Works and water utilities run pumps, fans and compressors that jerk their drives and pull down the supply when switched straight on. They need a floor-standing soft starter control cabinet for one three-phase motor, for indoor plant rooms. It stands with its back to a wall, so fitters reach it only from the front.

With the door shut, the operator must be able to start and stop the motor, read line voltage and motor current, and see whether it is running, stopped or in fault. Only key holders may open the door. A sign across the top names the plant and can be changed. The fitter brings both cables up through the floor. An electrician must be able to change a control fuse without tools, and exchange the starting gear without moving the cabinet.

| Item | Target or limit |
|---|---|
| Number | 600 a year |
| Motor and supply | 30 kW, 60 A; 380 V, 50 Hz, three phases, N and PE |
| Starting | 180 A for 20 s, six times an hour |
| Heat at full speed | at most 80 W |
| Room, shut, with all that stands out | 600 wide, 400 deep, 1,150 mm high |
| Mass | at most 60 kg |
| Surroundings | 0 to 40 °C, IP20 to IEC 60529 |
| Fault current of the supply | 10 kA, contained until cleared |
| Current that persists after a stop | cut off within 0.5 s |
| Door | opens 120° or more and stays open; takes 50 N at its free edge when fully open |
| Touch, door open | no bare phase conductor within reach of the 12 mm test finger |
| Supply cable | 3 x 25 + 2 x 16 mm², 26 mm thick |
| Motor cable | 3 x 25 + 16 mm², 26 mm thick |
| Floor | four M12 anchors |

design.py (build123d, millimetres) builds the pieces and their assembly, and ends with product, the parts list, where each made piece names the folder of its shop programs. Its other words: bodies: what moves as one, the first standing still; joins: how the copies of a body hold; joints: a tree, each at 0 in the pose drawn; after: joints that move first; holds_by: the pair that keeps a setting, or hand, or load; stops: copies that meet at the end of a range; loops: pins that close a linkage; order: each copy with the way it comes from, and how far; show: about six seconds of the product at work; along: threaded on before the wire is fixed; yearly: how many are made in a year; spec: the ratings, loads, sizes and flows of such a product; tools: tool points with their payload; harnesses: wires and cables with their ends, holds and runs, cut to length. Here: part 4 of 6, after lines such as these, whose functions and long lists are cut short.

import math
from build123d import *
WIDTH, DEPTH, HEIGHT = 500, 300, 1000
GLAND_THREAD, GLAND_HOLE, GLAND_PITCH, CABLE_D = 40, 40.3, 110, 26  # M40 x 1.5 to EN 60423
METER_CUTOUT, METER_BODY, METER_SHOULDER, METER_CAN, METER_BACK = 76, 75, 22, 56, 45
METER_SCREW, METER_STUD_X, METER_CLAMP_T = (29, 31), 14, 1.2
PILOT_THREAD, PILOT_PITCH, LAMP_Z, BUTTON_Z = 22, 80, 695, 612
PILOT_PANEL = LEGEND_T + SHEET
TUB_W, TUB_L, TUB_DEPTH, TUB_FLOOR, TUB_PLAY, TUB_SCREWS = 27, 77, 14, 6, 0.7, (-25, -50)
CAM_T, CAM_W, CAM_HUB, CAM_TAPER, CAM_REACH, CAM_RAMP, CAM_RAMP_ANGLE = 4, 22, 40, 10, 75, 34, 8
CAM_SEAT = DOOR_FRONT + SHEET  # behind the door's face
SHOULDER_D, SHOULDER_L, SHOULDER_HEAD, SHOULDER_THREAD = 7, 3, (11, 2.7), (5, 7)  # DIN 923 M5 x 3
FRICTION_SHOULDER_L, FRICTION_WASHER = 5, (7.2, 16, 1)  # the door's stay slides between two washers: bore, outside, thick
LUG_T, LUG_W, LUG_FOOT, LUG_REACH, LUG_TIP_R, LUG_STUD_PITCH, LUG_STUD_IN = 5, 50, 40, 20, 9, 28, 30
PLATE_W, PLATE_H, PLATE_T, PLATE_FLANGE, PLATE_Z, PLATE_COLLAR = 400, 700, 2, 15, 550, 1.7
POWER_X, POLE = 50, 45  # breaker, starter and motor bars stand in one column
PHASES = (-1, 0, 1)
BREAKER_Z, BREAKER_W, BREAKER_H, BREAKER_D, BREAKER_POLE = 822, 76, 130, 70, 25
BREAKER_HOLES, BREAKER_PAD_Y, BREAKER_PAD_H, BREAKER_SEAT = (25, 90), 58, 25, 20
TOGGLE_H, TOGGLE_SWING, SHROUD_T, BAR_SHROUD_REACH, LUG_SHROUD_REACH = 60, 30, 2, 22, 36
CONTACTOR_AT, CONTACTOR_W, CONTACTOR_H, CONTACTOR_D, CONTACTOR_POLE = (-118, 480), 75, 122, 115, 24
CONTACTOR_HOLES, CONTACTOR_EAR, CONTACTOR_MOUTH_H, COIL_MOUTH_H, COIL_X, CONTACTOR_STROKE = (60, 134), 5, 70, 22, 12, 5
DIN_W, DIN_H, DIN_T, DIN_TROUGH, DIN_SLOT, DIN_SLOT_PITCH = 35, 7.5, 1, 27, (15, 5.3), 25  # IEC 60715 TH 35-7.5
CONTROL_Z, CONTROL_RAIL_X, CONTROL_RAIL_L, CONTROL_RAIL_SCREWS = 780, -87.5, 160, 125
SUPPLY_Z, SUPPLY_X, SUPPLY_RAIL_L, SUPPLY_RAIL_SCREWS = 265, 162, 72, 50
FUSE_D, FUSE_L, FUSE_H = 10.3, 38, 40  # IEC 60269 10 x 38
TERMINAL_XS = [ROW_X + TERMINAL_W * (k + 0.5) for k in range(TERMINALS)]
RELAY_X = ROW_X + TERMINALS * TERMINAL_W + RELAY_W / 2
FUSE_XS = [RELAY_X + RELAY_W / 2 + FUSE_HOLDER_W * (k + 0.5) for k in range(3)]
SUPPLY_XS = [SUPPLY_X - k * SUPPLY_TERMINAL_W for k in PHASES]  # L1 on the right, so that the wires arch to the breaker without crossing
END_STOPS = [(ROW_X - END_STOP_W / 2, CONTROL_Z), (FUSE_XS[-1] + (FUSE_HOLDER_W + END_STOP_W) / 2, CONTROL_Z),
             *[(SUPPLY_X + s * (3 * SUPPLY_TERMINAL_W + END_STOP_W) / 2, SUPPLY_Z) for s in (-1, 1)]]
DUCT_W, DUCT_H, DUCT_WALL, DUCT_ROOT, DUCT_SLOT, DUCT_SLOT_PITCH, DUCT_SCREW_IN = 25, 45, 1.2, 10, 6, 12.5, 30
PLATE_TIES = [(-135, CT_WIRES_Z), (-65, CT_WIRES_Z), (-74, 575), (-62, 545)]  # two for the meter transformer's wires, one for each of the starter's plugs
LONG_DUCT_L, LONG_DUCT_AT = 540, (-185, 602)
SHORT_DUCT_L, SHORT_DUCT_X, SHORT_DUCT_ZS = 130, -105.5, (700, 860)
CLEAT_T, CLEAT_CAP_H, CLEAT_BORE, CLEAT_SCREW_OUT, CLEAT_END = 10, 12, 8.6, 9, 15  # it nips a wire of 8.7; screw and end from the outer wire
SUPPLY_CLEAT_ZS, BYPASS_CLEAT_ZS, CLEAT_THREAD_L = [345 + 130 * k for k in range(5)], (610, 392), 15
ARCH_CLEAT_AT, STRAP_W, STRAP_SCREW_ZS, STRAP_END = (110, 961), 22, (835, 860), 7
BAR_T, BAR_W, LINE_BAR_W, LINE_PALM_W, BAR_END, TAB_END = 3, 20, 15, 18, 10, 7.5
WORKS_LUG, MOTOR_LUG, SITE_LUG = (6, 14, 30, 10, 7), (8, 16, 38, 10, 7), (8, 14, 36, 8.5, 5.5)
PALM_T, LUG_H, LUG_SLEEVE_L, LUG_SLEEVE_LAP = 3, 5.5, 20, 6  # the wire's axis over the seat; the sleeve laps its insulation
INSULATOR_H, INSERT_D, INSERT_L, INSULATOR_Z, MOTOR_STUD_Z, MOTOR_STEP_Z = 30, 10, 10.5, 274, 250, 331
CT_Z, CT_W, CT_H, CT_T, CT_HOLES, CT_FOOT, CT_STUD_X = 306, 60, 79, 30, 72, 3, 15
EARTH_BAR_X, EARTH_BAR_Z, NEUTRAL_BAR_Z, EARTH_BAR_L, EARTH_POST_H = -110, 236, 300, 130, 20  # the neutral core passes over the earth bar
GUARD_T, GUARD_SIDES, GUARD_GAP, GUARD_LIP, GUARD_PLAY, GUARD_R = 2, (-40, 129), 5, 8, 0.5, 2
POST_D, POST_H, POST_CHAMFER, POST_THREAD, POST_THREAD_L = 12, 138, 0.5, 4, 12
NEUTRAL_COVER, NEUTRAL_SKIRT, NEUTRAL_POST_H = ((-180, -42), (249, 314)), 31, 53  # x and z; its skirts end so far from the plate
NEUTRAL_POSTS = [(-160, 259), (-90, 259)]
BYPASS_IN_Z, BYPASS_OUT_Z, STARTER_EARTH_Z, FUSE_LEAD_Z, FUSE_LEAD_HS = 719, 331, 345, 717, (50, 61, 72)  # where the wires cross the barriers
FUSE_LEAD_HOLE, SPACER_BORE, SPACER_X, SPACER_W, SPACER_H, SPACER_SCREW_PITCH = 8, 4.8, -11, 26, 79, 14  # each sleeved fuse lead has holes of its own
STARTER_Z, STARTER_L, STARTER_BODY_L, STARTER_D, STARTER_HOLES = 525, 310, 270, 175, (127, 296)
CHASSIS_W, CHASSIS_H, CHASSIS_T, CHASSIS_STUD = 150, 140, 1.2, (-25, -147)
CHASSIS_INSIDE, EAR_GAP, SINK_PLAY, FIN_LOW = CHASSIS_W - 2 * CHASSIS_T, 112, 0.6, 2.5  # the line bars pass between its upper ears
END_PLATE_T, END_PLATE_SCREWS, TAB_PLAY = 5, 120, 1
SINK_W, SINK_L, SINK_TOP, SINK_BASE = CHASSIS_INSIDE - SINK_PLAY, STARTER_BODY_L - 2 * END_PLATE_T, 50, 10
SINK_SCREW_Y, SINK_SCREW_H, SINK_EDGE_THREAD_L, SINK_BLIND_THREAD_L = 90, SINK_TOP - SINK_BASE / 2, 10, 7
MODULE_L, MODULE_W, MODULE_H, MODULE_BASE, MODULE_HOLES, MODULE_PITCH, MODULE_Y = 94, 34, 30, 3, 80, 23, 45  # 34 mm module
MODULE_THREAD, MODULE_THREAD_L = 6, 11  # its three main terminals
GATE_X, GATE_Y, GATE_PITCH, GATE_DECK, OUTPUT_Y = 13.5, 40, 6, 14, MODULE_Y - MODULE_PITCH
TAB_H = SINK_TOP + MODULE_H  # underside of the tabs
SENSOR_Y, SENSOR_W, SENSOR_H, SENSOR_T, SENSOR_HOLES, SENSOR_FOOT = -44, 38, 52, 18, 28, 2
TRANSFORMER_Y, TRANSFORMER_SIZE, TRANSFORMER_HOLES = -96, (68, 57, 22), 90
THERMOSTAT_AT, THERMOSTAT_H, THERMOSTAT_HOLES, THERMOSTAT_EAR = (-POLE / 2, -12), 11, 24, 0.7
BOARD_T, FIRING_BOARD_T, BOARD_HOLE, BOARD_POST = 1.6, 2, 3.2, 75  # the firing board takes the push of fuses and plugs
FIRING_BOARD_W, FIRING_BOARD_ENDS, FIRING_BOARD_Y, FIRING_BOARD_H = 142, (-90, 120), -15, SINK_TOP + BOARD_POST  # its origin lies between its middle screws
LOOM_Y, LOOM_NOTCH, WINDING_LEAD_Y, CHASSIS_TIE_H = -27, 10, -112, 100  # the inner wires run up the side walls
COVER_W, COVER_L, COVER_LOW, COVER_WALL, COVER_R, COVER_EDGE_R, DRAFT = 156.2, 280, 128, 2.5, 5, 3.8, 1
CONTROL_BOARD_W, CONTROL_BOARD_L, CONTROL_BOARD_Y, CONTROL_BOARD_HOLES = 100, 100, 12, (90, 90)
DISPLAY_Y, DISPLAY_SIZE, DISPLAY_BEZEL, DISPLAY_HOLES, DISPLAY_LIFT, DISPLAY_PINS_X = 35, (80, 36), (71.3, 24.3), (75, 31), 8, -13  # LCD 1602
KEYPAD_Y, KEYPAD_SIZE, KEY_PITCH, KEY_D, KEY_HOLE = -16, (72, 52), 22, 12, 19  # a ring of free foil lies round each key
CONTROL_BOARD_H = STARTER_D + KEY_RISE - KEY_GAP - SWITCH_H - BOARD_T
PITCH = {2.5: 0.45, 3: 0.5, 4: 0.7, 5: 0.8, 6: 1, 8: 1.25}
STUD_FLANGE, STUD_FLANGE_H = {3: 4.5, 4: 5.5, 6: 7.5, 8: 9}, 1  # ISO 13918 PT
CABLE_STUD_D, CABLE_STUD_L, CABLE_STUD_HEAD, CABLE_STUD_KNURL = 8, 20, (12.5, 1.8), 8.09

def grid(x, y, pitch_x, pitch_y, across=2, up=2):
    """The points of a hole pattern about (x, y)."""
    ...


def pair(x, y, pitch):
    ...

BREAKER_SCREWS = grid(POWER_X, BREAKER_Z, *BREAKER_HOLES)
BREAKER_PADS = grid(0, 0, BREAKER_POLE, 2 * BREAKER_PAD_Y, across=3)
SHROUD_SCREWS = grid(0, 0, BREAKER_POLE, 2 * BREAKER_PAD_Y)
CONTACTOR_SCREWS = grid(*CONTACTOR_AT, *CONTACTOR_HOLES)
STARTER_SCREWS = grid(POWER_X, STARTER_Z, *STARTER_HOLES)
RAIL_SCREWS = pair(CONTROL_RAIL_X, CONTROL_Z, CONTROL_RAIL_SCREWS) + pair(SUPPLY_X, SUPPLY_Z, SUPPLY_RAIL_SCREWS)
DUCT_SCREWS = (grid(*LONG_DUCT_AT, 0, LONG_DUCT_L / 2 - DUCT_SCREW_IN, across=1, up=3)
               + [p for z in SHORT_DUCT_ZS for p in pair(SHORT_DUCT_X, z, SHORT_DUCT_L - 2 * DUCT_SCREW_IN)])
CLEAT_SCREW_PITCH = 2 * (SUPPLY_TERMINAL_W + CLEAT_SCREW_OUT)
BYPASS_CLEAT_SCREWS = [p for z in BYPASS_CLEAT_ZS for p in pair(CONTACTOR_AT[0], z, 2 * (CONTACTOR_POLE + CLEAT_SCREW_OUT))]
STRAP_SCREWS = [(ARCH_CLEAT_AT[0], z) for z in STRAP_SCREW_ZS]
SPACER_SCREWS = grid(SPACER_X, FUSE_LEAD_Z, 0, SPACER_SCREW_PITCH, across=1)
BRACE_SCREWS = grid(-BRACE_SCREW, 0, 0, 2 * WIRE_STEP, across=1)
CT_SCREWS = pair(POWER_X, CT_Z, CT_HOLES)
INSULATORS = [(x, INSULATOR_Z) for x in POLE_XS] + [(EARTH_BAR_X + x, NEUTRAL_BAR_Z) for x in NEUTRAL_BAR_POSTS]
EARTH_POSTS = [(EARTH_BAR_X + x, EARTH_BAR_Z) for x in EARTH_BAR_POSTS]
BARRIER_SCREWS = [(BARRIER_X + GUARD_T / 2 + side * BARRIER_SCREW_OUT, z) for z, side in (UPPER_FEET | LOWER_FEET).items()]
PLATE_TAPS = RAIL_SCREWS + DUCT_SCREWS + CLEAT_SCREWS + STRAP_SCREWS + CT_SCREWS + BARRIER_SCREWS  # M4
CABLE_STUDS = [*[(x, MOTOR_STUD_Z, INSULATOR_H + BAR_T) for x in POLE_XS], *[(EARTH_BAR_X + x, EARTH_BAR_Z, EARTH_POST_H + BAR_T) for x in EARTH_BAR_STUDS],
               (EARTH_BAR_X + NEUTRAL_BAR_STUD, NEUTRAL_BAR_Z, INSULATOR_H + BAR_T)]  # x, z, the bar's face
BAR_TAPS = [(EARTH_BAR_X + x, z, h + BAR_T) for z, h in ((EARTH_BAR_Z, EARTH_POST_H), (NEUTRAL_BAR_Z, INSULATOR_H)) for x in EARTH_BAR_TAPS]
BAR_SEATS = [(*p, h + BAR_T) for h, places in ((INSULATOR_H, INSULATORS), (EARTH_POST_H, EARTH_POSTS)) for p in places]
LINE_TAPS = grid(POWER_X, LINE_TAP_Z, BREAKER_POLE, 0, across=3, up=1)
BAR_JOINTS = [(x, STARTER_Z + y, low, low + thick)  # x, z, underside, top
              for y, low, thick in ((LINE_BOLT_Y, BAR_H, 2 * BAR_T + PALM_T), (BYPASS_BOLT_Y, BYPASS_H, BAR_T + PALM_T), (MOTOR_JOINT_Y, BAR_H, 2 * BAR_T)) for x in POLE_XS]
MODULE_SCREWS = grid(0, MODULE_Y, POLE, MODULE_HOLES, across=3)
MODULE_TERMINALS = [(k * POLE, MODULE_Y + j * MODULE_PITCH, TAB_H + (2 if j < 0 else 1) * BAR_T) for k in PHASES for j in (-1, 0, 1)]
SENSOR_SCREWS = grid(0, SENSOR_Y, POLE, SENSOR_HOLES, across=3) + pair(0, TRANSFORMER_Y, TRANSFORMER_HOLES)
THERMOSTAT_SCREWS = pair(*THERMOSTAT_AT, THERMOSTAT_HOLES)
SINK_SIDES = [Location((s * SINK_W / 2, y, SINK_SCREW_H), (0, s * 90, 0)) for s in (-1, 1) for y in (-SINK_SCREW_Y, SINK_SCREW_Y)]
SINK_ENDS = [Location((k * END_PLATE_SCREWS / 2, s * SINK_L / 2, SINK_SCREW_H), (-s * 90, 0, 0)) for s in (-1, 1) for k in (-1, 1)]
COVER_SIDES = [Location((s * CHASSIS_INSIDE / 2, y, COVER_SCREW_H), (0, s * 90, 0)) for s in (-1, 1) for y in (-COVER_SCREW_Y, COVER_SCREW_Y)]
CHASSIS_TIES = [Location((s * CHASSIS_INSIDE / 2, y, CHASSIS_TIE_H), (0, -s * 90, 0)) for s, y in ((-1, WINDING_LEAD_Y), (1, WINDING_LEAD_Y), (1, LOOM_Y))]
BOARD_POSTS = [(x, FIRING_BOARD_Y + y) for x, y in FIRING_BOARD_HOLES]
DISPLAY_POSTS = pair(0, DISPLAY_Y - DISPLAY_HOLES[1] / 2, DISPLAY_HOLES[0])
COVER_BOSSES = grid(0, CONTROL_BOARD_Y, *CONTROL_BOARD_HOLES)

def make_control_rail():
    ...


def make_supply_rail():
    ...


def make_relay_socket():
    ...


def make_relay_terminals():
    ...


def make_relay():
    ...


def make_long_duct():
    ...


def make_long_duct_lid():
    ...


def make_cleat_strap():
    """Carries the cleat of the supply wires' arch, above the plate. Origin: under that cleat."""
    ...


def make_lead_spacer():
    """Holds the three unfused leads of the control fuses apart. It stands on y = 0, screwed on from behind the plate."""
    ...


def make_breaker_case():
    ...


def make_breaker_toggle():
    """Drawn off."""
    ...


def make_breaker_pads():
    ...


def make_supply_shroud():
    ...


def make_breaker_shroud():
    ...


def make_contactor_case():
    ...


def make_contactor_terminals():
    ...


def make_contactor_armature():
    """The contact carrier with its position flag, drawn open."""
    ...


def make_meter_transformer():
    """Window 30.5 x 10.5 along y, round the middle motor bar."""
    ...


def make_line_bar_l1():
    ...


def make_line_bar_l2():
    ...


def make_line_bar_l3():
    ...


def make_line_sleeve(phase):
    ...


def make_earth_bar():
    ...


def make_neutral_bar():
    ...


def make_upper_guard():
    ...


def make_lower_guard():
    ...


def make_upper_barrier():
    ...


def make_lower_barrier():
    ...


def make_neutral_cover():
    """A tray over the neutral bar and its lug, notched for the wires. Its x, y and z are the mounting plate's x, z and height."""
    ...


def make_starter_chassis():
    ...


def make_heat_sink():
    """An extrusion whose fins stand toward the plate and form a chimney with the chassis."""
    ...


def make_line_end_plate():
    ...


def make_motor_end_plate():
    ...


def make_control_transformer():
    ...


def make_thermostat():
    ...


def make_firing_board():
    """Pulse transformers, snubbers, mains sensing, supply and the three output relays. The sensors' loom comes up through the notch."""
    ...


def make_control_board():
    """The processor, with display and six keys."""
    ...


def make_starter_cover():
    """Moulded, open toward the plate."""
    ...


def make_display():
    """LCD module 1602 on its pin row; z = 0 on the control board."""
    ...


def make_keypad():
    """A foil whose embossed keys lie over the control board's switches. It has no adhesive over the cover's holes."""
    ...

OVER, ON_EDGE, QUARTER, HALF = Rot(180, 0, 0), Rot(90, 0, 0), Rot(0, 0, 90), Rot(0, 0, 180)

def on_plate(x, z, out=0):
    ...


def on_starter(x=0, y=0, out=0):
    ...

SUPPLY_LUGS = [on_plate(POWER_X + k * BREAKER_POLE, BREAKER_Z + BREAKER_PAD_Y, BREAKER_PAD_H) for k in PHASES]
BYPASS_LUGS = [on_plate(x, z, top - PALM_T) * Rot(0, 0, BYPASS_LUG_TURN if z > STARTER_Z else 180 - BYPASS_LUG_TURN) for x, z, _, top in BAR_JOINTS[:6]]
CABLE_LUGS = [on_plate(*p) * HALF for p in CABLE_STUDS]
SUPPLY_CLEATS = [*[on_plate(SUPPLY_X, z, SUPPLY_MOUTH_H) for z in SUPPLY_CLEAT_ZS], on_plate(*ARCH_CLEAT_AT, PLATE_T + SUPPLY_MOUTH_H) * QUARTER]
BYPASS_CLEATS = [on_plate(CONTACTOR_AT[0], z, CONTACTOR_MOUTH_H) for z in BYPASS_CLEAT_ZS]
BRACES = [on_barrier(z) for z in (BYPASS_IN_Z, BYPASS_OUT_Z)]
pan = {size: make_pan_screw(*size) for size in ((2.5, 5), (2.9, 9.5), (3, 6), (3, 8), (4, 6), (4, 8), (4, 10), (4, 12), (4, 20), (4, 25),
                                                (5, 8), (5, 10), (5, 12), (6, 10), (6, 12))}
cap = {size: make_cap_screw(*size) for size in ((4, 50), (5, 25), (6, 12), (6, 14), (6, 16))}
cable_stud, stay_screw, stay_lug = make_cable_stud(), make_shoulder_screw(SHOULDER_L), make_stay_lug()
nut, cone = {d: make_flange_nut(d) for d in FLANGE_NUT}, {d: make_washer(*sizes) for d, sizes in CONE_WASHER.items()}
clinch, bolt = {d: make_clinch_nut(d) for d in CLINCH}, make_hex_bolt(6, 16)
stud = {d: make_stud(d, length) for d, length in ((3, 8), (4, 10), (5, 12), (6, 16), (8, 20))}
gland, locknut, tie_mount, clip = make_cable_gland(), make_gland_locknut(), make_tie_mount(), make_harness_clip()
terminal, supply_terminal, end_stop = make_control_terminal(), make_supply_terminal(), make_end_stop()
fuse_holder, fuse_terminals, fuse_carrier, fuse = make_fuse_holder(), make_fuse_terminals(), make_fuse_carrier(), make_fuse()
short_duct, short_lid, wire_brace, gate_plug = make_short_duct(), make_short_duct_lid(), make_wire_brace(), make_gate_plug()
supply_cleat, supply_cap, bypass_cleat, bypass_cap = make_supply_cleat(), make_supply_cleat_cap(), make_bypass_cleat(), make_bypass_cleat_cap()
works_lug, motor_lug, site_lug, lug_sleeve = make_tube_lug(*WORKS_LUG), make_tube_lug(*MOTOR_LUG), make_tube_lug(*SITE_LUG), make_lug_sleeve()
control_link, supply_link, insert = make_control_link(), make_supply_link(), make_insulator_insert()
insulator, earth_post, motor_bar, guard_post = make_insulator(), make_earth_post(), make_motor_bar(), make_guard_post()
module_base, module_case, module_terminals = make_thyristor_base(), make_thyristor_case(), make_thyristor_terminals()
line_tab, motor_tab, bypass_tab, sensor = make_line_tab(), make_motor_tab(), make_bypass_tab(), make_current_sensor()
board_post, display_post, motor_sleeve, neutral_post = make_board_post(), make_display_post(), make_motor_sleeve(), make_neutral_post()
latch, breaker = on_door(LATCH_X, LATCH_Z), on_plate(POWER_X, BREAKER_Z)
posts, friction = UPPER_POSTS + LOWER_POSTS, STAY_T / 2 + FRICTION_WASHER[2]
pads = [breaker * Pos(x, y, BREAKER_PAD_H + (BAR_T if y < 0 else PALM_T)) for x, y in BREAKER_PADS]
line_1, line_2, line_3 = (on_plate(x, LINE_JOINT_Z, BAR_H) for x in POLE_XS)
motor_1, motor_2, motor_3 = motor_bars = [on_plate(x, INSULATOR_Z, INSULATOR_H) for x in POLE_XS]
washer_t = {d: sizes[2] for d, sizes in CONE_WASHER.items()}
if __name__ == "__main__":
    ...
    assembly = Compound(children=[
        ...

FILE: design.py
        *[on_plate(*p, -PLATE_T) * OVER * clinch[6] for p in STARTER_SCREWS],  # Plate clinch nut
        *[on_plate(*p, -PLATE_T) * OVER * clinch[5] for p in BREAKER_SCREWS + CONTACTOR_SCREWS],  # Switchgear clinch nut
        on_plate(CONTROL_RAIL_X, CONTROL_Z) * make_control_rail(),  # Control rail-1
        on_plate(SUPPLY_X, SUPPLY_Z) * make_supply_rail(),  # Supply rail-1
        *[on_plate(*p, DIN_T) * pan[4, 6] for p in RAIL_SCREWS],  # Rail screw
        *[on_plate(x, CONTROL_Z) * terminal for x in TERMINAL_XS],  # Control terminal
        *[on_plate(x, CONTROL_Z) * control_link for x in TERMINAL_XS],  # Control terminal link
        *[on_plate(x, SUPPLY_Z) * supply_terminal for x in SUPPLY_XS],  # Supply terminal
        *[on_plate(x, SUPPLY_Z) * supply_link for x in SUPPLY_XS],  # Supply terminal link
        *[on_plate(*p) * end_stop for p in END_STOPS],  # End stop
        on_plate(RELAY_X, CONTROL_Z) * make_relay_socket(),  # Relay socket-1
        on_plate(RELAY_X, CONTROL_Z) * make_relay_terminals(),  # Relay terminals-1
        on_plate(RELAY_X, CONTROL_Z) * make_relay(),  # Relay-1
        *[on_plate(x, CONTROL_Z) * fuse_holder for x in FUSE_XS],  # Fuse holder
        *[on_plate(x, CONTROL_Z) * fuse_terminals for x in FUSE_XS],  # Fuse terminals
        *[on_plate(x, CONTROL_Z) * fuse_carrier for x in FUSE_XS],  # Fuse carrier
        *[on_plate(x, CONTROL_Z, FUSE_H) * fuse for x in FUSE_XS],  # Fuse
        on_plate(*LONG_DUCT_AT) * QUARTER * make_long_duct(),  # Long duct-1
        on_plate(*LONG_DUCT_AT, DUCT_H) * QUARTER * make_long_duct_lid(),  # Long duct lid-1
        *[on_plate(SHORT_DUCT_X, z) * short_duct for z in SHORT_DUCT_ZS],  # Short duct
        *[on_plate(SHORT_DUCT_X, z, DUCT_H) * short_lid for z in SHORT_DUCT_ZS],  # Short duct lid
        *[on_plate(*p, DUCT_WALL) * pan[4, 6] for p in DUCT_SCREWS],  # Duct screw
        *[on_plate(*p) * tie_mount for p in PLATE_TIES],  # Plate tie mount
        on_plate(*ARCH_CLEAT_AT) * make_cleat_strap(),  # Cleat strap-1
        *[on_plate(*p) * OVER * clinch[4] for p in grid(*ARCH_CLEAT_AT, 0, CLEAT_SCREW_PITCH, across=1)],  # Strap clinch nut
        *[on_plate(*p, PLATE_T) * pan[4, 6] for p in STRAP_SCREWS],  # Strap screw
        *[p * ON_EDGE * supply_cleat for p in SUPPLY_CLEATS],  # Supply cleat
        *[p * ON_EDGE * OVER * supply_cap for p in SUPPLY_CLEATS],  # Supply cleat cap
        *[p * Pos(*q, CLEAT_CAP_H) * cap[4, 50] for p in SUPPLY_CLEATS for q in pair(0, 0, CLEAT_SCREW_PITCH)],  # Cleat screw
        *[p * ON_EDGE * bypass_cleat for p in BYPASS_CLEATS],  # Bypass cleat
        *[p * ON_EDGE * OVER * bypass_cap for p in BYPASS_CLEATS],  # Bypass cleat cap
        *[on_plate(*p, -PLATE_T) * OVER * pan[4, 12] for p in BYPASS_CLEAT_SCREWS],  # Cleat foot screw
        *[on_plate(*p, CONTACTOR_MOUTH_H + CLEAT_CAP_H) * pan[4, 25] for p in BYPASS_CLEAT_SCREWS],  # Cleat cap screw
        *[p * wire_brace for p in BRACES],  # Wire brace
        *[p * Pos(*q, CLEAT_T / 2 + GUARD_T) * pan[4, 20] for p in BRACES for q in BRACE_SCREWS],  # Brace screw
        *[p * Pos(*q, -CLEAT_T / 2) * OVER * nut[4] for p in BRACES for q in BRACE_SCREWS],  # Brace nut
        *[p * works_lug for p in SUPPLY_LUGS],  # Supply lug
        *[p * works_lug for p in BYPASS_LUGS],  # Bypass lug
        *[p * motor_lug for p in CABLE_LUGS[:3]],  # Motor lug
        *[p * site_lug for p in CABLE_LUGS[3:]],  # Site lug
        *[p * Pos(0, lug[2]) * lug_sleeve for lug, places in ((WORKS_LUG, SUPPLY_LUGS + BYPASS_LUGS), (MOTOR_LUG, CABLE_LUGS[:3])) for p in places],  # Lug sleeve
        breaker * make_breaker_case(),  # Breaker case-1
        breaker * make_breaker_toggle(),  # Breaker toggle-1
        breaker * make_breaker_pads(),  # Breaker pads-1
        *[on_plate(*p, BREAKER_SEAT) * cap[5, 25] for p in BREAKER_SCREWS],  # Breaker screw
        *[p * cone[6] for p in pads],  # Pad washer
        *[p * Pos(0, 0, washer_t[6]) * cap[6, 12] for p in pads],  # Pad screw
        breaker * make_supply_shroud(),  # Supply shroud-1
        breaker * HALF * make_breaker_shroud(),  # Breaker shroud-1
        *[breaker * Pos(*p, BREAKER_D + SHROUD_T) * pan[3, 8] for p in SHROUD_SCREWS],  # Shroud screw
        on_plate(*CONTACTOR_AT) * make_contactor_case(),  # Contactor case-1
        on_plate(*CONTACTOR_AT) * make_contactor_terminals(),  # Contactor terminals-1
        on_plate(*CONTACTOR_AT) * make_contactor_armature(),  # Contactor armature-1
        *[on_plate(*p, CONTACTOR_EAR) * pan[5, 12] for p in CONTACTOR_SCREWS],  # Contactor screw
        line_1 * make_line_bar_l1(),  # Line bar L1-1
        line_2 * make_line_bar_l2(),  # Line bar L2-1
        line_3 * make_line_bar_l3(),  # Line bar L3-1
        line_1 * make_line_sleeve(-1),  # Line sleeve L1-1
        line_2 * make_line_sleeve(0),  # Line sleeve L2-1
        line_3 * make_line_sleeve(1),  # Line sleeve L3-1
        *[on_plate(*p, BREAKER_PAD_H) * OVER * clinch[4] for p in LINE_TAPS],  # Tap clinch nut
        *[on_plate(*p, BREAKER_PAD_H + BAR_T) * cone[4] for p in LINE_TAPS],  # Tap washer
        *[on_plate(*p, BREAKER_PAD_H + BAR_T + washer_t[4]) * pan[4, 10] for p in LINE_TAPS],  # Tap screw
        on_plate(SPACER_X, FUSE_LEAD_Z) * Plane.YZ.location * make_lead_spacer(),  # Lead spacer-1
        *[on_plate(*p, -PLATE_T) * OVER * pan[4, 12] for p in SPACER_SCREWS],  # Spacer screw
        *[p * motor_bar for p in motor_bars],  # Motor bar
        motor_1 * motor_sleeve,  # Motor sleeve T1-1
        motor_2 * motor_sleeve,  # Motor sleeve T2-1
        motor_3 * motor_sleeve,  # Motor sleeve T3-1
        *[on_plate(x, z, top) * cone[6] for x, z, _, top in BAR_JOINTS],  # Joint washer
        *[on_plate(x, z, top + washer_t[6]) * bolt for x, z, _, top in BAR_JOINTS],  # Joint bolt
        *[on_plate(x, z, low) * OVER * clinch[6] for x, z, low, _ in BAR_JOINTS],  # Joint clinch nut
        on_plate(POWER_X, CT_Z) * make_meter_transformer(),  # Meter transformer-1
        *[on_plate(*p, CT_FOOT) * pan[4, 8] for p in CT_SCREWS],  # Transformer screw
        *[on_plate(*p) * insulator for p in INSULATORS],  # Insulator
        *[seat * insert for p in INSULATORS for seat in (on_plate(*p), on_plate(*p, INSULATOR_H) * OVER)],  # Insulator insert
        *[on_plate(*p) * earth_post for p in EARTH_POSTS],  # Earth post
        *[on_plate(*p, -PLATE_T) * OVER * cone[6] for p in INSULATORS + EARTH_POSTS],  # Insulator washer
        *[on_plate(*p, -PLATE_T - washer_t[6]) * OVER * pan[6, 12] for p in INSULATORS + EARTH_POSTS],  # Insulator screw
        on_plate(EARTH_BAR_X, EARTH_BAR_Z, EARTH_POST_H) * Rot(0, 0, -90) * make_earth_bar(),  # Earth bar-1
        on_plate(EARTH_BAR_X, NEUTRAL_BAR_Z, INSULATOR_H) * Rot(0, 0, -90) * make_neutral_bar(),  # Neutral bar-1
        *[on_plate(*p) * cone[6] for p in BAR_SEATS],  # Bar washer
        *[on_plate(x, z, h + washer_t[6]) * cap[6, 14] for x, z, h in BAR_SEATS],  # Bar screw
        *[on_plate(x, z, h - BAR_T) * OVER * clinch[5] for x, z, h in BAR_TAPS],  # Bar clinch nut
        *[on_plate(*p) * cone[5] for p in BAR_TAPS],  # Lug washer
        *[on_plate(x, z, h + washer_t[5]) * pan[5, 10] for x, z, h in BAR_TAPS],  # Lug screw
        *[on_plate(x, z, h - BAR_T) * cable_stud for x, z, h in CABLE_STUDS],  # Cable stud
        *[on_plate(x, z, h + PALM_T) * cone[8] for x, z, h in CABLE_STUDS],  # Cable washer
        *[on_plate(x, z, h + PALM_T + washer_t[8]) * nut[8] for x, z, h in CABLE_STUDS],  # Cable nut
        on_plate(0, 0) * make_upper_barrier(),  # Upper barrier-1
        on_plate(0, 0) * make_lower_barrier(),  # Lower barrier-1
        *[on_plate(*p, GUARD_T) * pan[4, 6] for p in BARRIER_SCREWS],  # Barrier screw
        *[on_plate(*p) * guard_post for p in posts],  # Guard post
        *[on_plate(*p) * neutral_post for p in NEUTRAL_POSTS],  # Neutral post
        *[on_plate(*p, -PLATE_T) * OVER * pan[4, 12] for p in posts + NEUTRAL_POSTS],  # Post screw
        on_plate(0, 0) * make_upper_guard(),  # Upper guard-1
        on_plate(0, 0) * make_lower_guard(),  # Lower guard-1
        on_plate(0, 0) * make_neutral_cover(),  # Neutral cover-1
        *[on_plate(*p, POST_H + GUARD_T) * pan[4, 12] for p in posts],  # Guard screw
        *[on_plate(*p, NEUTRAL_POST_H + GUARD_T) * pan[4, 12] for p in NEUTRAL_POSTS],  # Guard screw

        on_starter() * make_starter_chassis(),  # Starter chassis-1
        *[on_plate(*p, CHASSIS_T) * pan[6, 10] for p in STARTER_SCREWS],  # Starter screw
        *[on_starter() * p * OVER * clinch[4] for p in COVER_SIDES],  # Chassis clinch nut
        on_starter(*CHASSIS_STUD) * stud[5],  # Chassis earth stud-1
        on_starter(*CHASSIS_STUD, CHASSIS_T) * nut[5],  # Chassis earth nut-1
        on_starter() * make_heat_sink(),  # Heat sink-1
        *[on_starter() * p * Pos(0, 0, CHASSIS_T + SINK_PLAY / 2) * pan[4, 10] for p in SINK_SIDES],  # Sink screw

        *[on_starter(k * POLE, MODULE_Y, SINK_TOP) * module_base for k in PHASES],  # Thyristor base
        *[on_starter(k * POLE, MODULE_Y, SINK_TOP) * module_case for k in PHASES],  # Thyristor case
        *[on_starter(k * POLE, MODULE_Y, SINK_TOP) * module_terminals for k in PHASES],  # Thyristor terminals
        *[on_starter(k * POLE + s * GATE_X, MODULE_Y + GATE_Y, SINK_TOP + GATE_DECK) * gate_plug for k in PHASES for s in (-1, 1)],  # Gate plug
        *[on_starter(*p, SINK_TOP + MODULE_BASE) * cone[6] for p in MODULE_SCREWS],  # Module washer
        *[on_starter(*p, SINK_TOP + MODULE_BASE + washer_t[6]) * cap[6, 12] for p in MODULE_SCREWS],  # Module screw
        *[on_starter(k * POLE, SENSOR_Y, SINK_TOP) * sensor for k in PHASES],  # Current sensor
        on_starter(0, TRANSFORMER_Y, SINK_TOP) * make_control_transformer(),  # Control transformer-1
        *[on_starter(*p, SINK_TOP + SENSOR_FOOT) * pan[3, 8] for p in SENSOR_SCREWS],  # Sensor screw
        on_starter(*THERMOSTAT_AT, SINK_TOP) * make_thermostat(),  # Thermostat-1
        *[on_starter(*p, SINK_TOP + THERMOSTAT_EAR) * pan[3, 6] for p in THERMOSTAT_SCREWS],  # Thermostat screw
        *[on_starter(k * POLE, MODULE_Y, TAB_H) * line_tab for k in PHASES],  # Line tab
        *[on_starter(k * POLE, OUTPUT_Y, TAB_H) * motor_tab for k in PHASES],  # Motor tab
        *[on_starter(k * POLE, OUTPUT_Y, TAB_H + BAR_T) * bypass_tab for k in PHASES],  # Bypass tab
        *[on_starter(*p) * cone[MODULE_THREAD] for p in MODULE_TERMINALS],  # Tab washer
        *[on_starter(x, y, h + washer_t[MODULE_THREAD]) * cap[MODULE_THREAD, 12] for x, y, h in MODULE_TERMINALS if y != OUTPUT_Y],  # Line tab screw
        *[on_starter(x, y, h + washer_t[MODULE_THREAD]) * cap[MODULE_THREAD, 16] for x, y, h in MODULE_TERMINALS if y == OUTPUT_Y],  # Motor tab screw
        on_starter(0, STARTER_BODY_L / 2) * Rot(90, 0, 0) * make_line_end_plate(),  # Line end plate-1
        on_starter(0, -SINK_L / 2) * Rot(90, 0, 0) * make_motor_end_plate(),  # Motor end plate-1
        *[on_starter() * p * Pos(0, 0, END_PLATE_T) * pan[4, 12] for p in SINK_ENDS],  # End plate screw
        *[on_starter(*p, SINK_TOP) * QUARTER * board_post for p in BOARD_POSTS],  # Board post
        on_starter(0, FIRING_BOARD_Y, FIRING_BOARD_H) * make_firing_board(),  # Firing board-1
        on_starter(POLE / 2, LOOM_Y + 3, SINK_TOP) * tie_mount,  # Sink tie mount-1
        *[on_starter() * p * tie_mount for p in CHASSIS_TIES],  # Chassis tie mount
        *[on_starter(*p, FIRING_BOARD_H + FIRING_BOARD_T) * pan[3, 6] for p in BOARD_POSTS],  # Board screw
        on_starter() * make_starter_cover(),  # Starter cover-1
        *[on_starter() * p * Pos(0, 0, (COVER_W - CHASSIS_INSIDE) / 2 - 0.05) * pan[4, 8] for p in COVER_SIDES],  # Cover screw
        on_starter(0, CONTROL_BOARD_Y, CONTROL_BOARD_H) * make_control_board(),  # Control board-1
        *[on_starter(*p, CONTROL_BOARD_H) * OVER * pan[2.9, 9.5] for p in COVER_BOSSES],  # Boss screw
        on_starter(0, DISPLAY_Y, CONTROL_BOARD_H + BOARD_T) * make_display(),  # Display-1
        *[on_starter(*p, CONTROL_BOARD_H + BOARD_T) * display_post for p in DISPLAY_POSTS],  # Display post
        *[on_starter(*p, CONTROL_BOARD_H) * OVER * pan[2.5, 5] for p in DISPLAY_POSTS],  # Display screw
        *[on_starter(*p, CONTROL_BOARD_H + DISPLAY_LIFT + 2 * BOARD_T) * pan[2.5, 5] for p in DISPLAY_POSTS],  # Display screw
        on_starter(0, KEYPAD_Y, STARTER_D) * make_keypad(),  # Keypad-1
    ])


# ================================================================ Parts list

GREY, ZINC = "#d4d4d1 paint", "zinc steel"  # RAL 7035 powder
DC01, GALVANISED, S235, COPPER = "steel DC01", "galvanised steel DX51D", "mild steel S235", "copper ETP"


def made(material, finish, *names, **more):
    return {name: {"folder": name.lower().replace(" ", "_"), "material": material, "finish": finish, **more} for name in names}


def standard(size, *names):
    return {name: {"bought": size, "finish": ZINC} for name in names}


def bought(what, material, finish, grams, *threads):
    return {"bought": what, "material": material, "finish": finish, "grams": grams, **({"threads": list(threads)} if threads else {})}


def thread(d, top, bottom, at=(0, 0), male=False):
    return {"male": male, "d": d, "pitch": PITCH.get(d, 1.5), "from": [*at, top], "to": [*at, bottom]}


def weld_stud(d, length, grams):
    return bought(f"weld stud M{d} x {length}, ISO 13918 PT, steel 4.8, copper plated", S235, "copper plated steel", grams, thread(d, STUD_FLANGE_H, length, male=True))


def flange_nut(d, grams):
    return bought(f"serrated flange nut M{d}, class 8, zinc plated, DIN 6923", "steel, class 8", ZINC, grams, thread(d, 0, d))


def cone_washer(d, grams):
    return bought(f"conical washer M{d}, DIN 6796", "steel", ZINC, grams)


def meter(name, what):
    inserts = [thread(3, -METER_SHOULDER, 9 - METER_SHOULDER, (s * METER_SCREW[0], s * METER_SCREW[1])) for s in (-1, 1)]
    return {f"{name} case": bought(what, "ABS V0", "black plastic", 150, *inserts),
            f"{name} dial": bought(what, "aluminium", "#d3e3f7 paint", 10),
            f"{name} mask": bought(what, "ABS", "white plastic", 1),
            f"{name} window": bought(what, "PC", "clear", 8),
            f"{name} pointer": bought(what, "aluminium", "black paint", 0.2),
            f"{name} terminals": bought(what, "brass", "brass", 6)}


def lamp(name, colour, finish):
    what = f"LED signal lamp 22 mm with stepped lens, 220 V AC 20 mA, {colour}"
    return {f"{name} body": bought(what, "PA6", "black plastic", 11.3, thread(PILOT_THREAD, 0, -27, male=True)),
            f"{name} lens": bought(what, "PC", finish, 3.6),
            f"{name} terminals": bought(what, ZINC, ZINC, 2.4),
            f"{name} nut": bought(what, "PA6", "black plastic", 2, RING_NUT_THREAD)}


def push_button(name, contact, finish):
    what = f"push button 22 mm with metal bezel, momentary, 1 {contact}, 10 A"
    return {f"{name} barrel": bought(what, "zinc", "chrome", 25, thread(PILOT_THREAD, -1, -14, male=True)),
            f"{name} button": bought(what, "PC", finish, 2.5),
            f"{name} contact block": bought(what, "PA6", "grey plastic", 19)}


LATCH = "flush swing-handle latch 92 x 32 with key cylinder, quarter turn"
BREAKER = "moulded-case breaker 3-pole 125 A frame, 80 A, 690 V, 25 kA, with shunt trip 220 V AC on leads"
CONTACTOR = "contactor 3-pole 65 A AC-3, 690 V, coil 220 V AC 8 W"
RELAY = "plug-in relay, 2 changeover 5 A, coil 220 V AC, with rail socket"
FUSE_HOLDER = "rail fuse holder 10 x 38, 1-pole 32 A 690 V"
THYRISTOR = "thyristor module 34 mm with M6 terminals, 1600 V 160 A, 70 W at full load until the bypass closes"
CONTROL_TERMINAL = "feed-through screw terminal for 35 mm rail, 2.5 mm2 24 A"
SUPPLY_TERMINAL = "feed-through screw terminal for 35 mm rail, 35 mm2 125 A"
INSULATOR = "stand-off insulator 30 high, tapped M6 at each end"
LEGEND = "legend holder for 22 mm devices, with blank label"
RING_NUT_THREAD = thread(PILOT_THREAD, -PILOT_PANEL, -PILOT_PANEL - 5)
PHASE_COLOURS = ("yellow", "green", "red")

PIECES = {
    **made(DC01, GREY, "Left wall", "Right wall", "Back panel", "Roof", "Floor", "Frame rail", "Plate carrier", "Door", "Door rib", "Door brace", "Flap"),
    **made(S235, GREY, "Sill stiffener", "Foot angle", "Hinge leaf"),
    **made("structural steel S355", GREY, "Lower hinge pin", "Upper hinge pin"),
    **made(S235, GREY, "Stay post", threads=[thread(SHOULDER_THREAD[0], 0, -LUG_T)]),
    **made(S235, ZINC, "Stay lug", threads=[thread(SHOULDER_THREAD[0], 0, -LUG_T)]),
    **made(DC01, ZINC, "Sill leaf", "Flap leaf"),
    **made(S235, ZINC, "Latch cam", "Door stay", "Flap stay"),
    **made("stainless steel 304", "stainless steel", "Flap pin"),
    **made(GALVANISED, ZINC, "Gland plate", "Cleat strap", "Starter chassis"),
    **made(GALVANISED, ZINC, "Mounting plate", threads=[thread(4, 0, -PLATE_T - PLATE_COLLAR, (x, z - PLATE_Z)) for x, z in PLATE_TAPS]),
    **made("aluminium 6063-T6", "aluminium", "Header rail"),
    **made("acrylic", "#f0222a plastic", "Sign strip"),
    **made("ABS", "#363a38 plastic", "Header cap"),
    **made(COPPER, "tin", "Line bar L1", "Line bar L2", "Line bar L3", "Motor bar", "Line tab", "Motor tab", "Bypass tab", "Earth bar", "Neutral bar"),
    **made("PC V0", "clear", "Upper guard", "Lower guard", "Upper barrier", "Lower barrier", "Neutral cover"),
    **made("phenolic laminate", "#7a4a26 plastic", "Guard post", threads=[thread(POST_THREAD, 0, POST_THREAD_L), thread(POST_THREAD, POST_H, POST_H - POST_THREAD_L)]),
    **made("phenolic laminate", "#7a4a26 plastic", "Neutral post", threads=[
        thread(POST_THREAD, 0, POST_THREAD_L), thread(POST_THREAD, NEUTRAL_POST_H, NEUTRAL_POST_H - POST_THREAD_L)]),
    **made("aluminium 6063-T6", "aluminium", "Heat sink", threads=[
        *[thread(6, SINK_TOP, SINK_TOP - SINK_BASE, p) for p in MODULE_SCREWS],
        *[thread(3, SINK_TOP, SINK_TOP - SINK_BASE, p) for p in SENSOR_SCREWS],
        *[thread(3, SINK_TOP, SINK_TOP - SINK_BLIND_THREAD_L, p) for p in BOARD_POSTS + THERMOSTAT_SCREWS],
        *[{**thread(4, 0, 0), "from": list(p.position), "to": list((p * Pos(0, 0, -SINK_EDGE_THREAD_L)).position)} for p in SINK_SIDES + SINK_ENDS]]),
    **made("GPO-3 laminate", "#9c2f24 plastic", "Line end plate", "Motor end plate", "Supply cleat", "Supply cleat cap", "Bypass cleat cap", "Wire brace"),
    **made("GPO-3 laminate", "#9c2f24 plastic", "Bypass cleat", threads=[
        {**thread(POST_THREAD, 0, 0), "from": [s * (CONTACTOR_POLE + CLEAT_SCREW_OUT), y, 0], "to": [s * (CONTACTOR_POLE + CLEAT_SCREW_OUT), y + depth, 0]}
        for s in (-1, 1) for y, depth in ((0, -CLEAT_THREAD_L), (-CONTACTOR_MOUTH_H, CLEAT_THREAD_L))]),
    **made("GPO-3 laminate", "#9c2f24 plastic", "Lead spacer", threads=[
        {**thread(POST_THREAD, 0, 0), "from": [x, 0, 0], "to": [x, CLEAT_THREAD_L, 0]} for x, _ in pair(0, 0, SPACER_SCREW_PITCH)]),
    **made("PC-ABS V0", "dark grey plastic", "Starter cover"),
    **made("FR4", "green plastic", "Firing board", "Control board"),

    "Door gasket": bought("soft EPDM foam sealing strip 12 x 10, 20 kPa at 25%, self-adhesive", "foam", "black rubber", 40),
    "Cable gland": bought("cable gland M40 x 1.5, cable 22 to 32 mm, nylon, IP68", "PA6", "light grey plastic", 70, thread(GLAND_THREAD, 0, -14, male=True)),
    "Gland locknut": bought("gland locknut M40 x 1.5, nylon", "PA6", "light grey plastic", 10, thread(GLAND_THREAD, 0, 9.5)),
    **dict.fromkeys(("Wall tie mount", "Door tie mount", "Earth tie mount", "Plate tie mount", "Sink tie mount", "Chassis tie mount"),
                    bought("self-adhesive cable tie mount 20 x 20", "PA6", "white plastic", 1)),
    "Harness clip": bought("nylon P-clip 12 mm, 10 wide, M4, black", "PA6", "black plastic", 0.95),
    "Latch housing": bought(LATCH, "zinc", "#c9c8d0 paint", 110, *[thread(4, -TUB_DEPTH, 7 - TUB_DEPTH, (0, y)) for y in TUB_SCREWS]),
    "Latch spindle": bought(LATCH, "zinc", "chrome", 16, thread(5, -CAM_SEAT - CAM_T + 0.2, 11 - CAM_SEAT - CAM_T)),
    "Latch handle": bought(LATCH, "zinc", "chrome", 55),
    "Latch clamp": bought("rear clamp of the swing-handle latch", "steel", ZINC, 20),
    **meter("Ammeter", "moving-iron panel ammeter 80 x 80, 100/5 A, 1 W"),
    **meter("Voltmeter", "moving-iron panel voltmeter 80 x 80, 450 V, 2 W"),
    "Meter clamp": bought("panel meter fixing bracket", "steel", ZINC, 4),
    "Meter cover": bought("push-on terminal cover for an 80 x 80 panel meter", "PC", "clear", 8),
    "Legend holder": bought(LEGEND, "ABS", "black plastic", 2),
    "Legend label": bought(LEGEND, "PC", "white plastic", 0.3),
    "Ring nut": bought("ring nut M22 x 1.5 for 22 mm devices", "PA6", "black plastic", 2, RING_NUT_THREAD),
    **lamp("Fault lamp", "yellow", "#f7ad0a plastic"),
    **lamp("Run lamp", "green", "#08cf90 plastic"),
    **lamp("Stop lamp", "red", "#ea0c18 plastic"),
    **push_button("Start", "NO", "#08bf86 plastic"),
    **push_button("Stop", "NC", "#dd0814 plastic"),
    "Control rail": bought("DIN rail 35 x 7.5, slotted, 160 long", "steel", ZINC, 52),
    "Supply rail": bought("DIN rail 35 x 7.5, slotted, 72 long", "steel", ZINC, 24),
    "Control terminal": bought(CONTROL_TERMINAL, "PA6-GF30 V0", "grey plastic", 3.3),
    "Control terminal link": bought(CONTROL_TERMINAL, "brass", "nickel", 4),
    "Supply terminal": bought(SUPPLY_TERMINAL, "PA6-GF30 V0", "grey plastic", 14.1),
    "Supply terminal link": bought(SUPPLY_TERMINAL, "brass", "nickel", 27),
    "End stop": bought("screw end clamp for 35 mm rail", "PA6-GF30 V0", "dark grey plastic", 9),
    "Relay socket": bought(RELAY, "PA6-GF30 V0", "black plastic", 30),
    "Relay terminals": bought(RELAY, "brass", "nickel", 12),
    "Relay": bought(RELAY, "PC", "#d9a441 plastic", 35),
    "Fuse holder": bought(FUSE_HOLDER, "PA6-GF30 V0", "white plastic", 36),
    "Fuse terminals": bought(FUSE_HOLDER, "brass", "nickel", 12),
    "Fuse carrier": bought(FUSE_HOLDER, "PA6-GF30 V0", "light grey plastic", 8),
    "Fuse": bought("cartridge fuse 10 x 38 gG 4 A 500 V", "ceramic", "white plastic", 8),
    "Long duct": bought("slotted wiring duct 25 x 45, 540 long", "PVC", "grey plastic", 75),
    "Short duct": bought("slotted wiring duct 25 x 45, 130 long", "PVC", "grey plastic", 18.5),
    "Long duct lid": bought("wiring duct lid 25, 540 long", "PVC", "grey plastic", 30),
    "Short duct lid": bought("wiring duct lid 25, 130 long", "PVC", "grey plastic", 7.5),
    "Breaker case": bought(BREAKER, "BMC", "light grey plastic", 850, *[thread(3, BREAKER_D, BREAKER_D - 9, p) for p in SHROUD_SCREWS]),
    "Breaker toggle": bought(BREAKER, "PA6-GF30 V0", "black plastic", 9),
    "Breaker pads": bought(BREAKER, "silver-plated copper", "silver", 44, *[thread(6, BREAKER_PAD_H, BREAKER_PAD_H - 4, p) for p in BREAKER_PADS]),
    "Supply shroud": bought("terminal shroud for a 3-pole 125 A frame, with cable slots", "PC V0", "dark grey plastic", 30),
    "Breaker shroud": bought("terminal shroud for a 3-pole 125 A frame, with bar slots", "PC V0", "dark grey plastic", 28),
    "Contactor case": bought(CONTACTOR, "PA6-GF30 V0", "light grey plastic", 900),
    "Contactor terminals": bought(CONTACTOR, "brass", "nickel", 150),
    "Contactor armature": bought(CONTACTOR, "PA6-GF30 V0", "blue plastic", 90),
    "Meter transformer": bought("current transformer 100/5, 2.5 VA, window 30.5 x 10.5", "PC V0 with iron and copper", "black plastic", 280),
    "Insulator": bought(INSULATOR, "BMC", "red plastic", 23.2),
    "Insulator insert": bought(INSULATOR, "brass", "brass", 5.1, thread(6, 0, INSERT_L)),
    **{f"{name}{k}": {**bought(f"heat-shrink busbar sleeve 20/10, 1 kV, {colour}", "polyolefin", f"{colour} plastic", 2), "flexible": True}
       for name in ("Line sleeve L", "Motor sleeve T") for k, colour in enumerate(PHASE_COLOURS, 1)},
    "Earth post": bought("brass earthing pillar M6 x 20, hexagon 10, tapped through", "brass", "brass", 11,
                         thread(6, 0, EARTH_POST_H / 2), thread(6, EARTH_POST_H, EARTH_POST_H / 2)),
    **dict.fromkeys(("Supply lug", "Bypass lug"), bought("short tube cable lug 25 mm2 M6, tinned", "copper", "tin", 9)),
    "Motor lug": bought("tube cable lug 25 mm2 M8, DIN 46235, tinned", "copper", "tin", 15),
    "Site lug": bought("tube cable lug 16 mm2 M8, DIN 46235, tinned", "copper", "tin", 12),
    "Lug sleeve": {**bought("adhesive-lined heat-shrink sleeve 12/4, 1 kV, 20 long", "polyolefin", "black plastic", 0.3), "flexible": True},
    "Gate plug": bought("insulated twin gate plug 2.8 x 0.8 for 34 mm modules", "PA6 V0", "white plastic", 1.3),
    "Thyristor base": bought(THYRISTOR, "nickel-plated copper", "nickel", 84),
    "Thyristor case": bought(THYRISTOR, "PBT-GF30 V0 filled with gel", "white plastic", 70,
                             *[thread(MODULE_THREAD, MODULE_H - 1, MODULE_H - MODULE_THREAD_L, (0, k * MODULE_PITCH)) for k in (-1, 0, 1)]),
    "Thyristor terminals": bought(THYRISTOR, "nickel-plated copper", "nickel", 6),
    "Current sensor": bought("bar current transformer 300 A / 100 mA, window 21 x 6, with leads", "PBT-GF30 V0 with iron and copper", "black plastic", 65),
    "Control transformer": bought("flat potted transformer 230 V to 18 V, 10 VA, with leads and thermal fuse", "epoxy with iron and copper", "blue plastic", 290),
    "Thermostat": bought("potted snap-disc thermostat with bracket and leads, opens at 85 C, 10 A", "phenolic", "black plastic", 6),
    "Board post": bought("brass board pillar M3 x 75 with a stud of 6, hexagon 5.5", "brass", "brass", 16.6,
                         thread(3, 0, -6, male=True), thread(3, BOARD_POST, BOARD_POST - 6)),
    "Display": bought("character LCD module 1602, 16 x 2, 80 x 36, 5 V", "FR4 and glass", "#2c5fb8 plastic", 32),
    "Display post": bought("brass pillar M2.5 x 8, hexagon 5, tapped through", "brass", "brass", 1.1,
                           thread(2.5, 0, DISPLAY_LIFT / 2), thread(2.5, DISPLAY_LIFT, DISPLAY_LIFT / 2)),
    "Keypad": {**bought("embossed overlay foil 72 x 52 x 0.15, self-adhesive", "PET", "light grey plastic", 0.8), "flexible": True},

    "Plate stud": weld_stud(8, 20, 7),
    **dict.fromkeys(("Earth stud", "Lug stud"), weld_stud(6, 16, 3)),
    "Clip stud": weld_stud(4, 10, 0.9),
    "Leaf stud": weld_stud(3, 8, 0.4),
    "Cable stud": bought("self-clinching busbar stud M8 x 20 with a knurled neck, zinc plated", "steel", ZINC, 8.5, thread(CABLE_STUD_D, BAR_T, CABLE_STUD_L, male=True)),
    "Stay screw": bought("slotted shoulder screw M5 x 3, DIN 923, with locking patch, zinc plated", "steel", ZINC, 3.6,
                         thread(SHOULDER_THREAD[0], -SHOULDER_L / 2, -SHOULDER_L / 2 - SHOULDER_THREAD[1], male=True)),
    "Friction screw": bought("slotted shoulder screw M5 x 5, DIN 923, with locking patch, zinc plated", "steel", ZINC, 4.2,
                             thread(SHOULDER_THREAD[0], -FRICTION_SHOULDER_L / 2, -FRICTION_SHOULDER_L / 2 - SHOULDER_THREAD[1], male=True)),
    "Friction washer": bought("brass thrust washer 7.2 x 16 x 1", "brass", "brass", 1.4),
    "Stay spring": {**bought("disc spring 14 x 7.2 x 0.35, DIN 2093 C", "spring steel", "blackened steel", 0.3), "flexible": True},
    "Leaf nut": flange_nut(3, 0.7),
    **dict.fromkeys(("Clip nut", "Brace nut"), flange_nut(4, 1.2)),
    "Chassis earth nut": flange_nut(5, 2),
    **dict.fromkeys(("Earth seat nut", "Earth nut", "Lug nut"), flange_nut(6, 3.8)),
    **dict.fromkeys(("Plate nut", "Cable nut"), flange_nut(8, 7.9)),
    "Tap washer": cone_washer(4, 0.4),
    "Lug washer": cone_washer(5, 0.7),
    **dict.fromkeys(("Pad washer", "Joint washer", "Module washer", "Tab washer", "Bar washer", "Insulator washer"), cone_washer(6, 1.4)),
    "Cable washer": cone_washer(8, 3.1),
    "Hinge washer": bought("brass thrust washer 7.8 x 13 x 1", "brass", "brass", 0.7),
    "Cam washer": bought("large washer M5, ISO 7093", "steel", ZINC, 1.4),
    **standard("CLINCH M4", "Frame clinch nut", "Chassis clinch nut", "Tap clinch nut", "Strap clinch nut"),
    **standard("CLINCH M5", "Floor clinch nut", "Switchgear clinch nut", "Bar clinch nut"),
    **standard("CLINCH M6", "Plate clinch nut", "Joint clinch nut"),
    **standard("STUD M5x12", "Chassis earth stud"),
    **standard("TAPPING 2.9x9.5", "Boss screw"),
    **standard("ISO7045 M2.5x5", "Display screw"),
    **standard("ISO7045 M3x6", "Thermostat screw", "Board screw"),
    **standard("ISO7045 M3x8", "Meter screw", "Shroud screw", "Sensor screw"),
    **standard("ISO7045 M4x6", "Latch screw", "Rail screw", "Duct screw", "Strap screw", "Barrier screw"),
    **standard("ISO7045 M4x8", "Header screw", "Leaf screw", "Transformer screw", "Cover screw"),
    **standard("ISO7045 M4x10", "Sink screw", "Tap screw"),
    **standard("ISO7045 M4x12", "Post screw", "Guard screw", "End plate screw", "Cleat foot screw", "Spacer screw"),
    **standard("ISO7045 M4x20", "Brace screw"),
    **standard("ISO7045 M4x25", "Cleat cap screw"),
    **standard("ISO4762 M4x50", "Cleat screw"),
    **standard("ISO7045 M5x8", "Gland plate screw"),
    **standard("ISO7045 M5x10", "Cam screw", "Lug screw"),
    **standard("ISO7045 M5x12", "Contactor screw"),
    **standard("ISO7045 M6x10", "Starter screw"),
    **standard("ISO7045 M6x12", "Insulator screw"),
    **standard("ISO4762 M5x25", "Breaker screw"),
    **standard("ISO4762 M6x12", "Pad screw", "Module screw", "Line tab screw"),
    **standard("ISO4762 M6x14", "Bar screw"),
    **standard("ISO4762 M6x16", "Motor tab screw"),
    **standard("ISO4017 M6x16", "Joint bolt"),
}


# ================================================================ Joins and order of assembly

FRONT, REAR, LEFT, RIGHT, ABOVE, BELOW = [0, -1, 0], [0, 1, 0], [-1, 0, 0], [1, 0, 0], [0, 0, 1], [0, 0, -1]


def each(name, last, first=1, step=1):
    return [f"{name}-{k}" for k in range(first, last + 1, step)]


def unit(name, *parts):
    return [f"{name} {part}-1" for part in parts]


def terminals(name, count):
    return [[f"{name}-{k}", f"{name} link-{k}"] for k in range(1, count + 1)]


def put(copies, way=FRONT, travel=40):
    return {"put": [copies] if isinstance(copies, str) else copies, "from": way, "travel": travel}


def reach_in(copies, *moves):
    """Through the door opening, then by these moves, listed from its place outward."""
    return {"put": copies, "path": [*moves, [0, -DEPTH - 20, 0]]}


def sleeve_on(sleeve):
    """Threaded over the bar's bends while it is wide, then shrunk with hot air."""
    return {"put": [sleeve], "in_place": "threaded"}


def lug_groups(name, count):
    return [f"@{lug}" for lug in each(name, count)]


def group(name, first, *steps):
    return {"group": name, "steps": [{"put": [first]}, *steps]}


def joined(how, base, *copies):
    return [[copy, base, how] for copy in copies]


METER_PARTS, LAMP_PARTS = ("case", "dial", "mask", "window", "terminals"), ("body", "lens", "terminals")
HINGE_PINS = ["Lower hinge pin-1", "Upper hinge pin-1"]
METER_NAMES, LAMP_NAMES, WALLS = ("Ammeter", "Voltmeter"), ("Fault lamp", "Run lamp", "Stop lamp"), ("Left wall-1", "Right wall-1")
SLEEVED_LUGS = dict(zip(each("Supply lug", 3) + each("Bypass lug", 6) + each("Motor lug", 3), each("Lug sleeve", 12)))
BAR_INSERTS = {**{f"Line bar L{k}-1": [f"Tap clinch nut-{k}", f"Joint clinch nut-{k}"] for k in (1, 2, 3)},
               **{f"Bypass tab-{k}": [f"Joint clinch nut-{k + 3}"] for k in (1, 2, 3)},
               **{f"Motor bar-{k}": [f"Cable stud-{k}", f"Joint clinch nut-{k + 6}"] for k in (1, 2, 3)},
               "Earth bar-1": each("Cable stud", 5, 4) + each("Bar clinch nut", 3), "Neutral bar-1": ["Cable stud-6"] + each("Bar clinch nut", 6, 4)}

JOINS = [
    # Laps are spot welded, the frame's butt seams and the hinges are TIG welded, the studs go on by capacitor discharge.
    *[j for wall in WALLS for j in joined("weld", wall, "Back panel-1", "Roof-1", "Floor-1", *each("Frame rail", 2), "Foot angle-1")],
    *joined("weld", "Back panel-1", "Roof-1", "Floor-1", "Foot angle-2", *each("Plate carrier", 2)),
    ["Frame rail-1", "Floor-1", "weld"], ["Frame rail-2", "Roof-1", "weld"],
    *joined("weld", "Plate carrier-1", *each("Plate stud", 2)), *joined("weld", "Plate carrier-2", *each("Plate stud", 4, 3)),
    *joined("weld", "Left wall-1", *each("Hinge leaf", 2), *each("Earth stud", 2), "Clip stud-1"),
    *joined("weld", "Door-1", *each("Door rib", 2), *HINGE_PINS, "Earth stud-3", "Clip stud-2"),
    *joined("weld", "Door brace-1", "Door-1", *each("Door rib", 2), *each("Lug stud", 4, 3)),
    *joined("weld", "Sill stiffener-1", "Frame rail-1", *WALLS, *each("Lug stud", 2)),
    *joined("weld", "Flap-1", *each("Lug stud", 6, 5)), ["Stay post-1", "Foot angle-1", "weld"],
    *[j for k in (1, 2) for j in joined("weld", f"Flap leaf-{k}", *each("Leaf stud", 4, k, 2))],
    *[[f"Flap pin-{k}", f"Flap leaf-{k}", "crimp"] for k in (1, 2)],  # the leaf's knuckles are closed on the pin
    *[[nut, sheet, "press"] for nut, sheet in zip(each("Frame clinch nut", 8), ("Frame rail-1", "Frame rail-1", *WALLS, "Frame rail-2", "Frame rail-2", *WALLS))],
    *joined("press", "Floor-1", *each("Floor clinch nut", 6)),
    *joined("press", "Mounting plate-1", *each("Plate clinch nut", 4), *each("Switchgear clinch nut", 8)),
    *joined("press", "Starter chassis-1", *each("Chassis clinch nut", 4), "Chassis earth stud-1"),
    *[j for bar, inserts in BAR_INSERTS.items() for j in joined("press", bar, *inserts)],
    *joined("press", "Cleat strap-1", *each("Strap clinch nut", 2)),
    *[[sleeve, lug, "glue"] for lug, sleeve in SLEEVED_LUGS.items()],
    *[[f"Gate plug-{n}", f"Thyristor terminals-{(n + 1) // 2}", "press"] for n in range(1, 7)],  # their receptacles grip the tabs
    *joined("press", "Header rail-1", *each("Header cap", 2)),  # their ribs are drawn uncrushed
    ["Cam screw-1", "Latch spindle-1", "glue"],  # screwed in with a thread locker that can be undone
